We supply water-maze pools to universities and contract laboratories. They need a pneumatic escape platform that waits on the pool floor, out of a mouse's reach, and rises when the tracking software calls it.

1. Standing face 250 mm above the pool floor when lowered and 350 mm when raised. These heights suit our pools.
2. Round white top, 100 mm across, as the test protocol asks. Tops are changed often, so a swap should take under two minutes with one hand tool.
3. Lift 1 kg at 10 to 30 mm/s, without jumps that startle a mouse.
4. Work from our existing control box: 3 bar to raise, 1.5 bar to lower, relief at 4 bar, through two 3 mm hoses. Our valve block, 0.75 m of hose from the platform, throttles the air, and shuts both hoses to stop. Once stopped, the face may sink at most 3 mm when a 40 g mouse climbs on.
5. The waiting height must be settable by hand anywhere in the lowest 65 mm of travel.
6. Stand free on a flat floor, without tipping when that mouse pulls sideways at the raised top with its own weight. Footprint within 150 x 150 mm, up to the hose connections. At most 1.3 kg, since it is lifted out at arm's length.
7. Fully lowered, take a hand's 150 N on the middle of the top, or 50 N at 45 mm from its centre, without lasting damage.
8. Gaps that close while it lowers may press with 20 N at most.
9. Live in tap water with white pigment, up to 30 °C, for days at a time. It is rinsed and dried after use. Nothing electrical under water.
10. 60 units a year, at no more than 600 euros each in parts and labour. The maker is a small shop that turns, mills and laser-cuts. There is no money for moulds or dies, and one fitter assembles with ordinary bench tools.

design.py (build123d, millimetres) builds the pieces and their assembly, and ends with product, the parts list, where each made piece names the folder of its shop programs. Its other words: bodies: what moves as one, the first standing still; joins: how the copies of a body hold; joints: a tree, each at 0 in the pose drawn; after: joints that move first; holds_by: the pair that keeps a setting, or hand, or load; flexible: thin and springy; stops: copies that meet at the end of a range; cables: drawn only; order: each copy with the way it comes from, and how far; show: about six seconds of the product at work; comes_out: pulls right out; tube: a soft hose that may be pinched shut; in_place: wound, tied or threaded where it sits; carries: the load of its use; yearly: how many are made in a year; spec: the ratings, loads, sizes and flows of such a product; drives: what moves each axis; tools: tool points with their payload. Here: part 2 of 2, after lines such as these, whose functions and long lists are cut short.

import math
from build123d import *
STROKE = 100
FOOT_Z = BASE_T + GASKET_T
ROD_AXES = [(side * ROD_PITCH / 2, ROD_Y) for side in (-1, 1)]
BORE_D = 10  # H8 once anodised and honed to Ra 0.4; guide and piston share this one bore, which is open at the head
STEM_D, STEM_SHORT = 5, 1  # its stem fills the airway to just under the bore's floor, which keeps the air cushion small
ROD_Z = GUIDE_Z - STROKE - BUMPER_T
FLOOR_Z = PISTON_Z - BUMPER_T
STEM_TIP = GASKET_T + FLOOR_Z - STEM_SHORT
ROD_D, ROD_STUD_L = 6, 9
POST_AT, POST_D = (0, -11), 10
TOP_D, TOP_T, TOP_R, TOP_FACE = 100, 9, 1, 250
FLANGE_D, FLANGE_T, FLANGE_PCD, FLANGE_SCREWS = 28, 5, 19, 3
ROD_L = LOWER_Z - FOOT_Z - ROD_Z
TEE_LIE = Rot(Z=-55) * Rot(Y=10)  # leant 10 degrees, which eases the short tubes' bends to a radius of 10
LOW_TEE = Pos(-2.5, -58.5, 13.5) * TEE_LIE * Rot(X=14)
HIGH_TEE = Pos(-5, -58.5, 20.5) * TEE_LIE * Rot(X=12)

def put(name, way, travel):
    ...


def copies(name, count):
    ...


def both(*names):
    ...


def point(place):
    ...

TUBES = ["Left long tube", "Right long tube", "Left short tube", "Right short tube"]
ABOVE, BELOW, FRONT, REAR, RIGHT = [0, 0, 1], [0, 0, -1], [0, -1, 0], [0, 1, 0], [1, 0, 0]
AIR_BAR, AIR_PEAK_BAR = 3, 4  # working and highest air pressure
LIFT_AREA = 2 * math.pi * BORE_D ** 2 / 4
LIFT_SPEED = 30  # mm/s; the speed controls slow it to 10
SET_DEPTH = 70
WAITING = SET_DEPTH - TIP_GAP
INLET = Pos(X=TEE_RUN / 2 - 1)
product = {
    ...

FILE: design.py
    "order": [
        {"put": ["Column-1"]},
        put("Foot gasket-1", BELOW, 5),
        *[step for i in (1, 2) for step in (
            {"group": f"plug {i}", "steps": [{"put": [f"Bottom plug-{i}"]}, put(f"Plug O-ring-{i}", ABOVE, STEM_TIP)]},
            put(f"@plug {i}", BELOW, STEM_TIP + 5))],
        put("Base-1", BELOW, 15), put(both("Shoulder washer"), BELOW, 10), put(both("Base screw"), BELOW, 20),
        *[step for i in (1, 2) for step in (
            {"group": f"ram {i}", "steps": [
                {"put": [f"Piston-{i}"]}, put(f"Piston O-ring-{i}", ABOVE, 8), put(f"Piston seal-{i}", ABOVE, 8), put(f"Wear strip-{i}", BELOW, 8),
                put(f"Seal retainer-{i}", ABOVE, 5), put(f"Lift rod-{i}", ABOVE, 12), put(f"Bumper-{i}", BELOW, 5), put(f"Bumper-{i + 2}", ABOVE, ROD_L + 5)]},
            put(f"@ram {i}", ABOVE, 145),
            {"group": f"guide {i}", "steps": [
                {"put": [f"Rod guide-{i}"]}, put(f"Guide O-ring-{i}", ABOVE, 8), put(f"Rod O-ring-{i}", ABOVE, 6), put(f"Rod seal-{i}", ABOVE, 6)]},
            put(f"@guide {i}", ABOVE, 40))],
        put("Cover-1", ABOVE, 18), put(both("Cover screw"), ABOVE, 25),
        put("Clamp block-1", REAR, 22), put(both("Clamp screw"), REAR, 18), put("Stop rod-1", ABOVE, 200),
        {"group": "thumbwheel", "steps": [{"put": ["Thumbscrew-1"]}, put("Tommy bar-1", RIGHT, 24)]}, put("@thumbwheel", FRONT, 16),
        # The head is built on the bench, where a straight driver reaches its screws and a socket its nut, and goes onto the retracted rods as one
        {"group": "head", "steps": [
            {"put": ["Plate spacer-1"]}, put(["Short dowel-1", "Long dowel-1"], ABOVE, 12), put("Lower plate-1", BELOW, 8), put("Yoke-1", BELOW, 8),
            put(both("Plate screw"), BELOW, 20), put("Upper plate-1", ABOVE, 6), put("Post-1", ABOVE, 16), put("Cap nut-1", BELOW, 15)]},
        put("@head", ABOVE, 15), put(both("Rod screw"), REAR, 16),
        *[step for kind, first in (("Elbow", 0), ("Straight fitting", 2)) for i in (1, 2) for step in (
            {"group": f"{kind} {i}", "steps": [{"put": [f"{kind} stud-{i}", f"{kind} body-{i}"]}, put(f"Port O-ring-{first + i}", REAR, 6)]},
            put(f"@{kind} {i}", FRONT, 12))],
        *[{"put": [f"{name}-1"], "in_place": "threaded"} for name in (TUBES[2], TUBES[0])],
        *[put(f"Tee-{i}", [round(v, 4) for v in Plane(TEE_LIE).x_dir], 20) for i in (1, 2)],
        *[{"put": [f"{name}-1"], "in_place": "threaded"} for name in (TUBES[3], TUBES[1])],
        {"group": "top", "steps": [{"put": ["Top-1"]}, put("Top insert-1", BELOW, 10), put(copies("Top screw", FLANGE_SCREWS), BELOW, 12)]},
        put("@top", ABOVE, 15), put(["Lock screw-1", "Lock screw tip-1"], REAR, 15),
    ],
    "show": [
        {"move": {"lift": STROKE}, "seconds": STROKE / LIFT_SPEED, "steady": True},
        {"move": {"clamp": 180}, "seconds": 0.4},
        {"move": {"waiting height": SET_DEPTH}, "seconds": 0.7},
        {"move": {"clamp": 0}, "seconds": 0.4},
        {"move": {"lift": WAITING}, "seconds": (STROKE - WAITING) / LIFT_SPEED, "steady": True},
        {"move": {"lift": STROKE}, "seconds": (STROKE - WAITING) / LIFT_SPEED, "steady": True},
    ],
    "carries": [{"on": ["Top-1"], "newtons": 10}],
    "spec": {
        "size": [None, None, TOP_FACE],
        "grams": 1100,
        "work": [{"drive": "lift", "by": "fluid", "out": "lift", "travel": STROKE, "newtons": 10, "rated": round(LIFT_AREA * AIR_BAR / 10)}],
        "loads": [{"on": "Top-1", "newtons": 50, "way": BELOW, "at": [POST_AT[0], POST_AT[1] - 0.45 * TOP_D, TOP_FACE]},
                  {"on": "Top-1", "newtons": 150, "way": BELOW, "at": [*POST_AT, TOP_FACE]},  # a hand leaning on the middle
                  {"in": "Column-1", "bar": AIR_PEAK_BAR}],
        "flows": [{"of": "air", "bar": AIR_PEAK_BAR, "in": point(tee_at * INLET), "out": [x, y + aside, FOOT_Z + z], "bore": 1}
                  for tee_at, aside, z in ((LOW_TEE, 0, FLOOR_Z - STEM_SHORT / 2), (HIGH_TEE, (BORE_D + ROD_D) / 4, ROD_Z + STROKE / 2)) for x, y in ROD_AXES],
    },
}
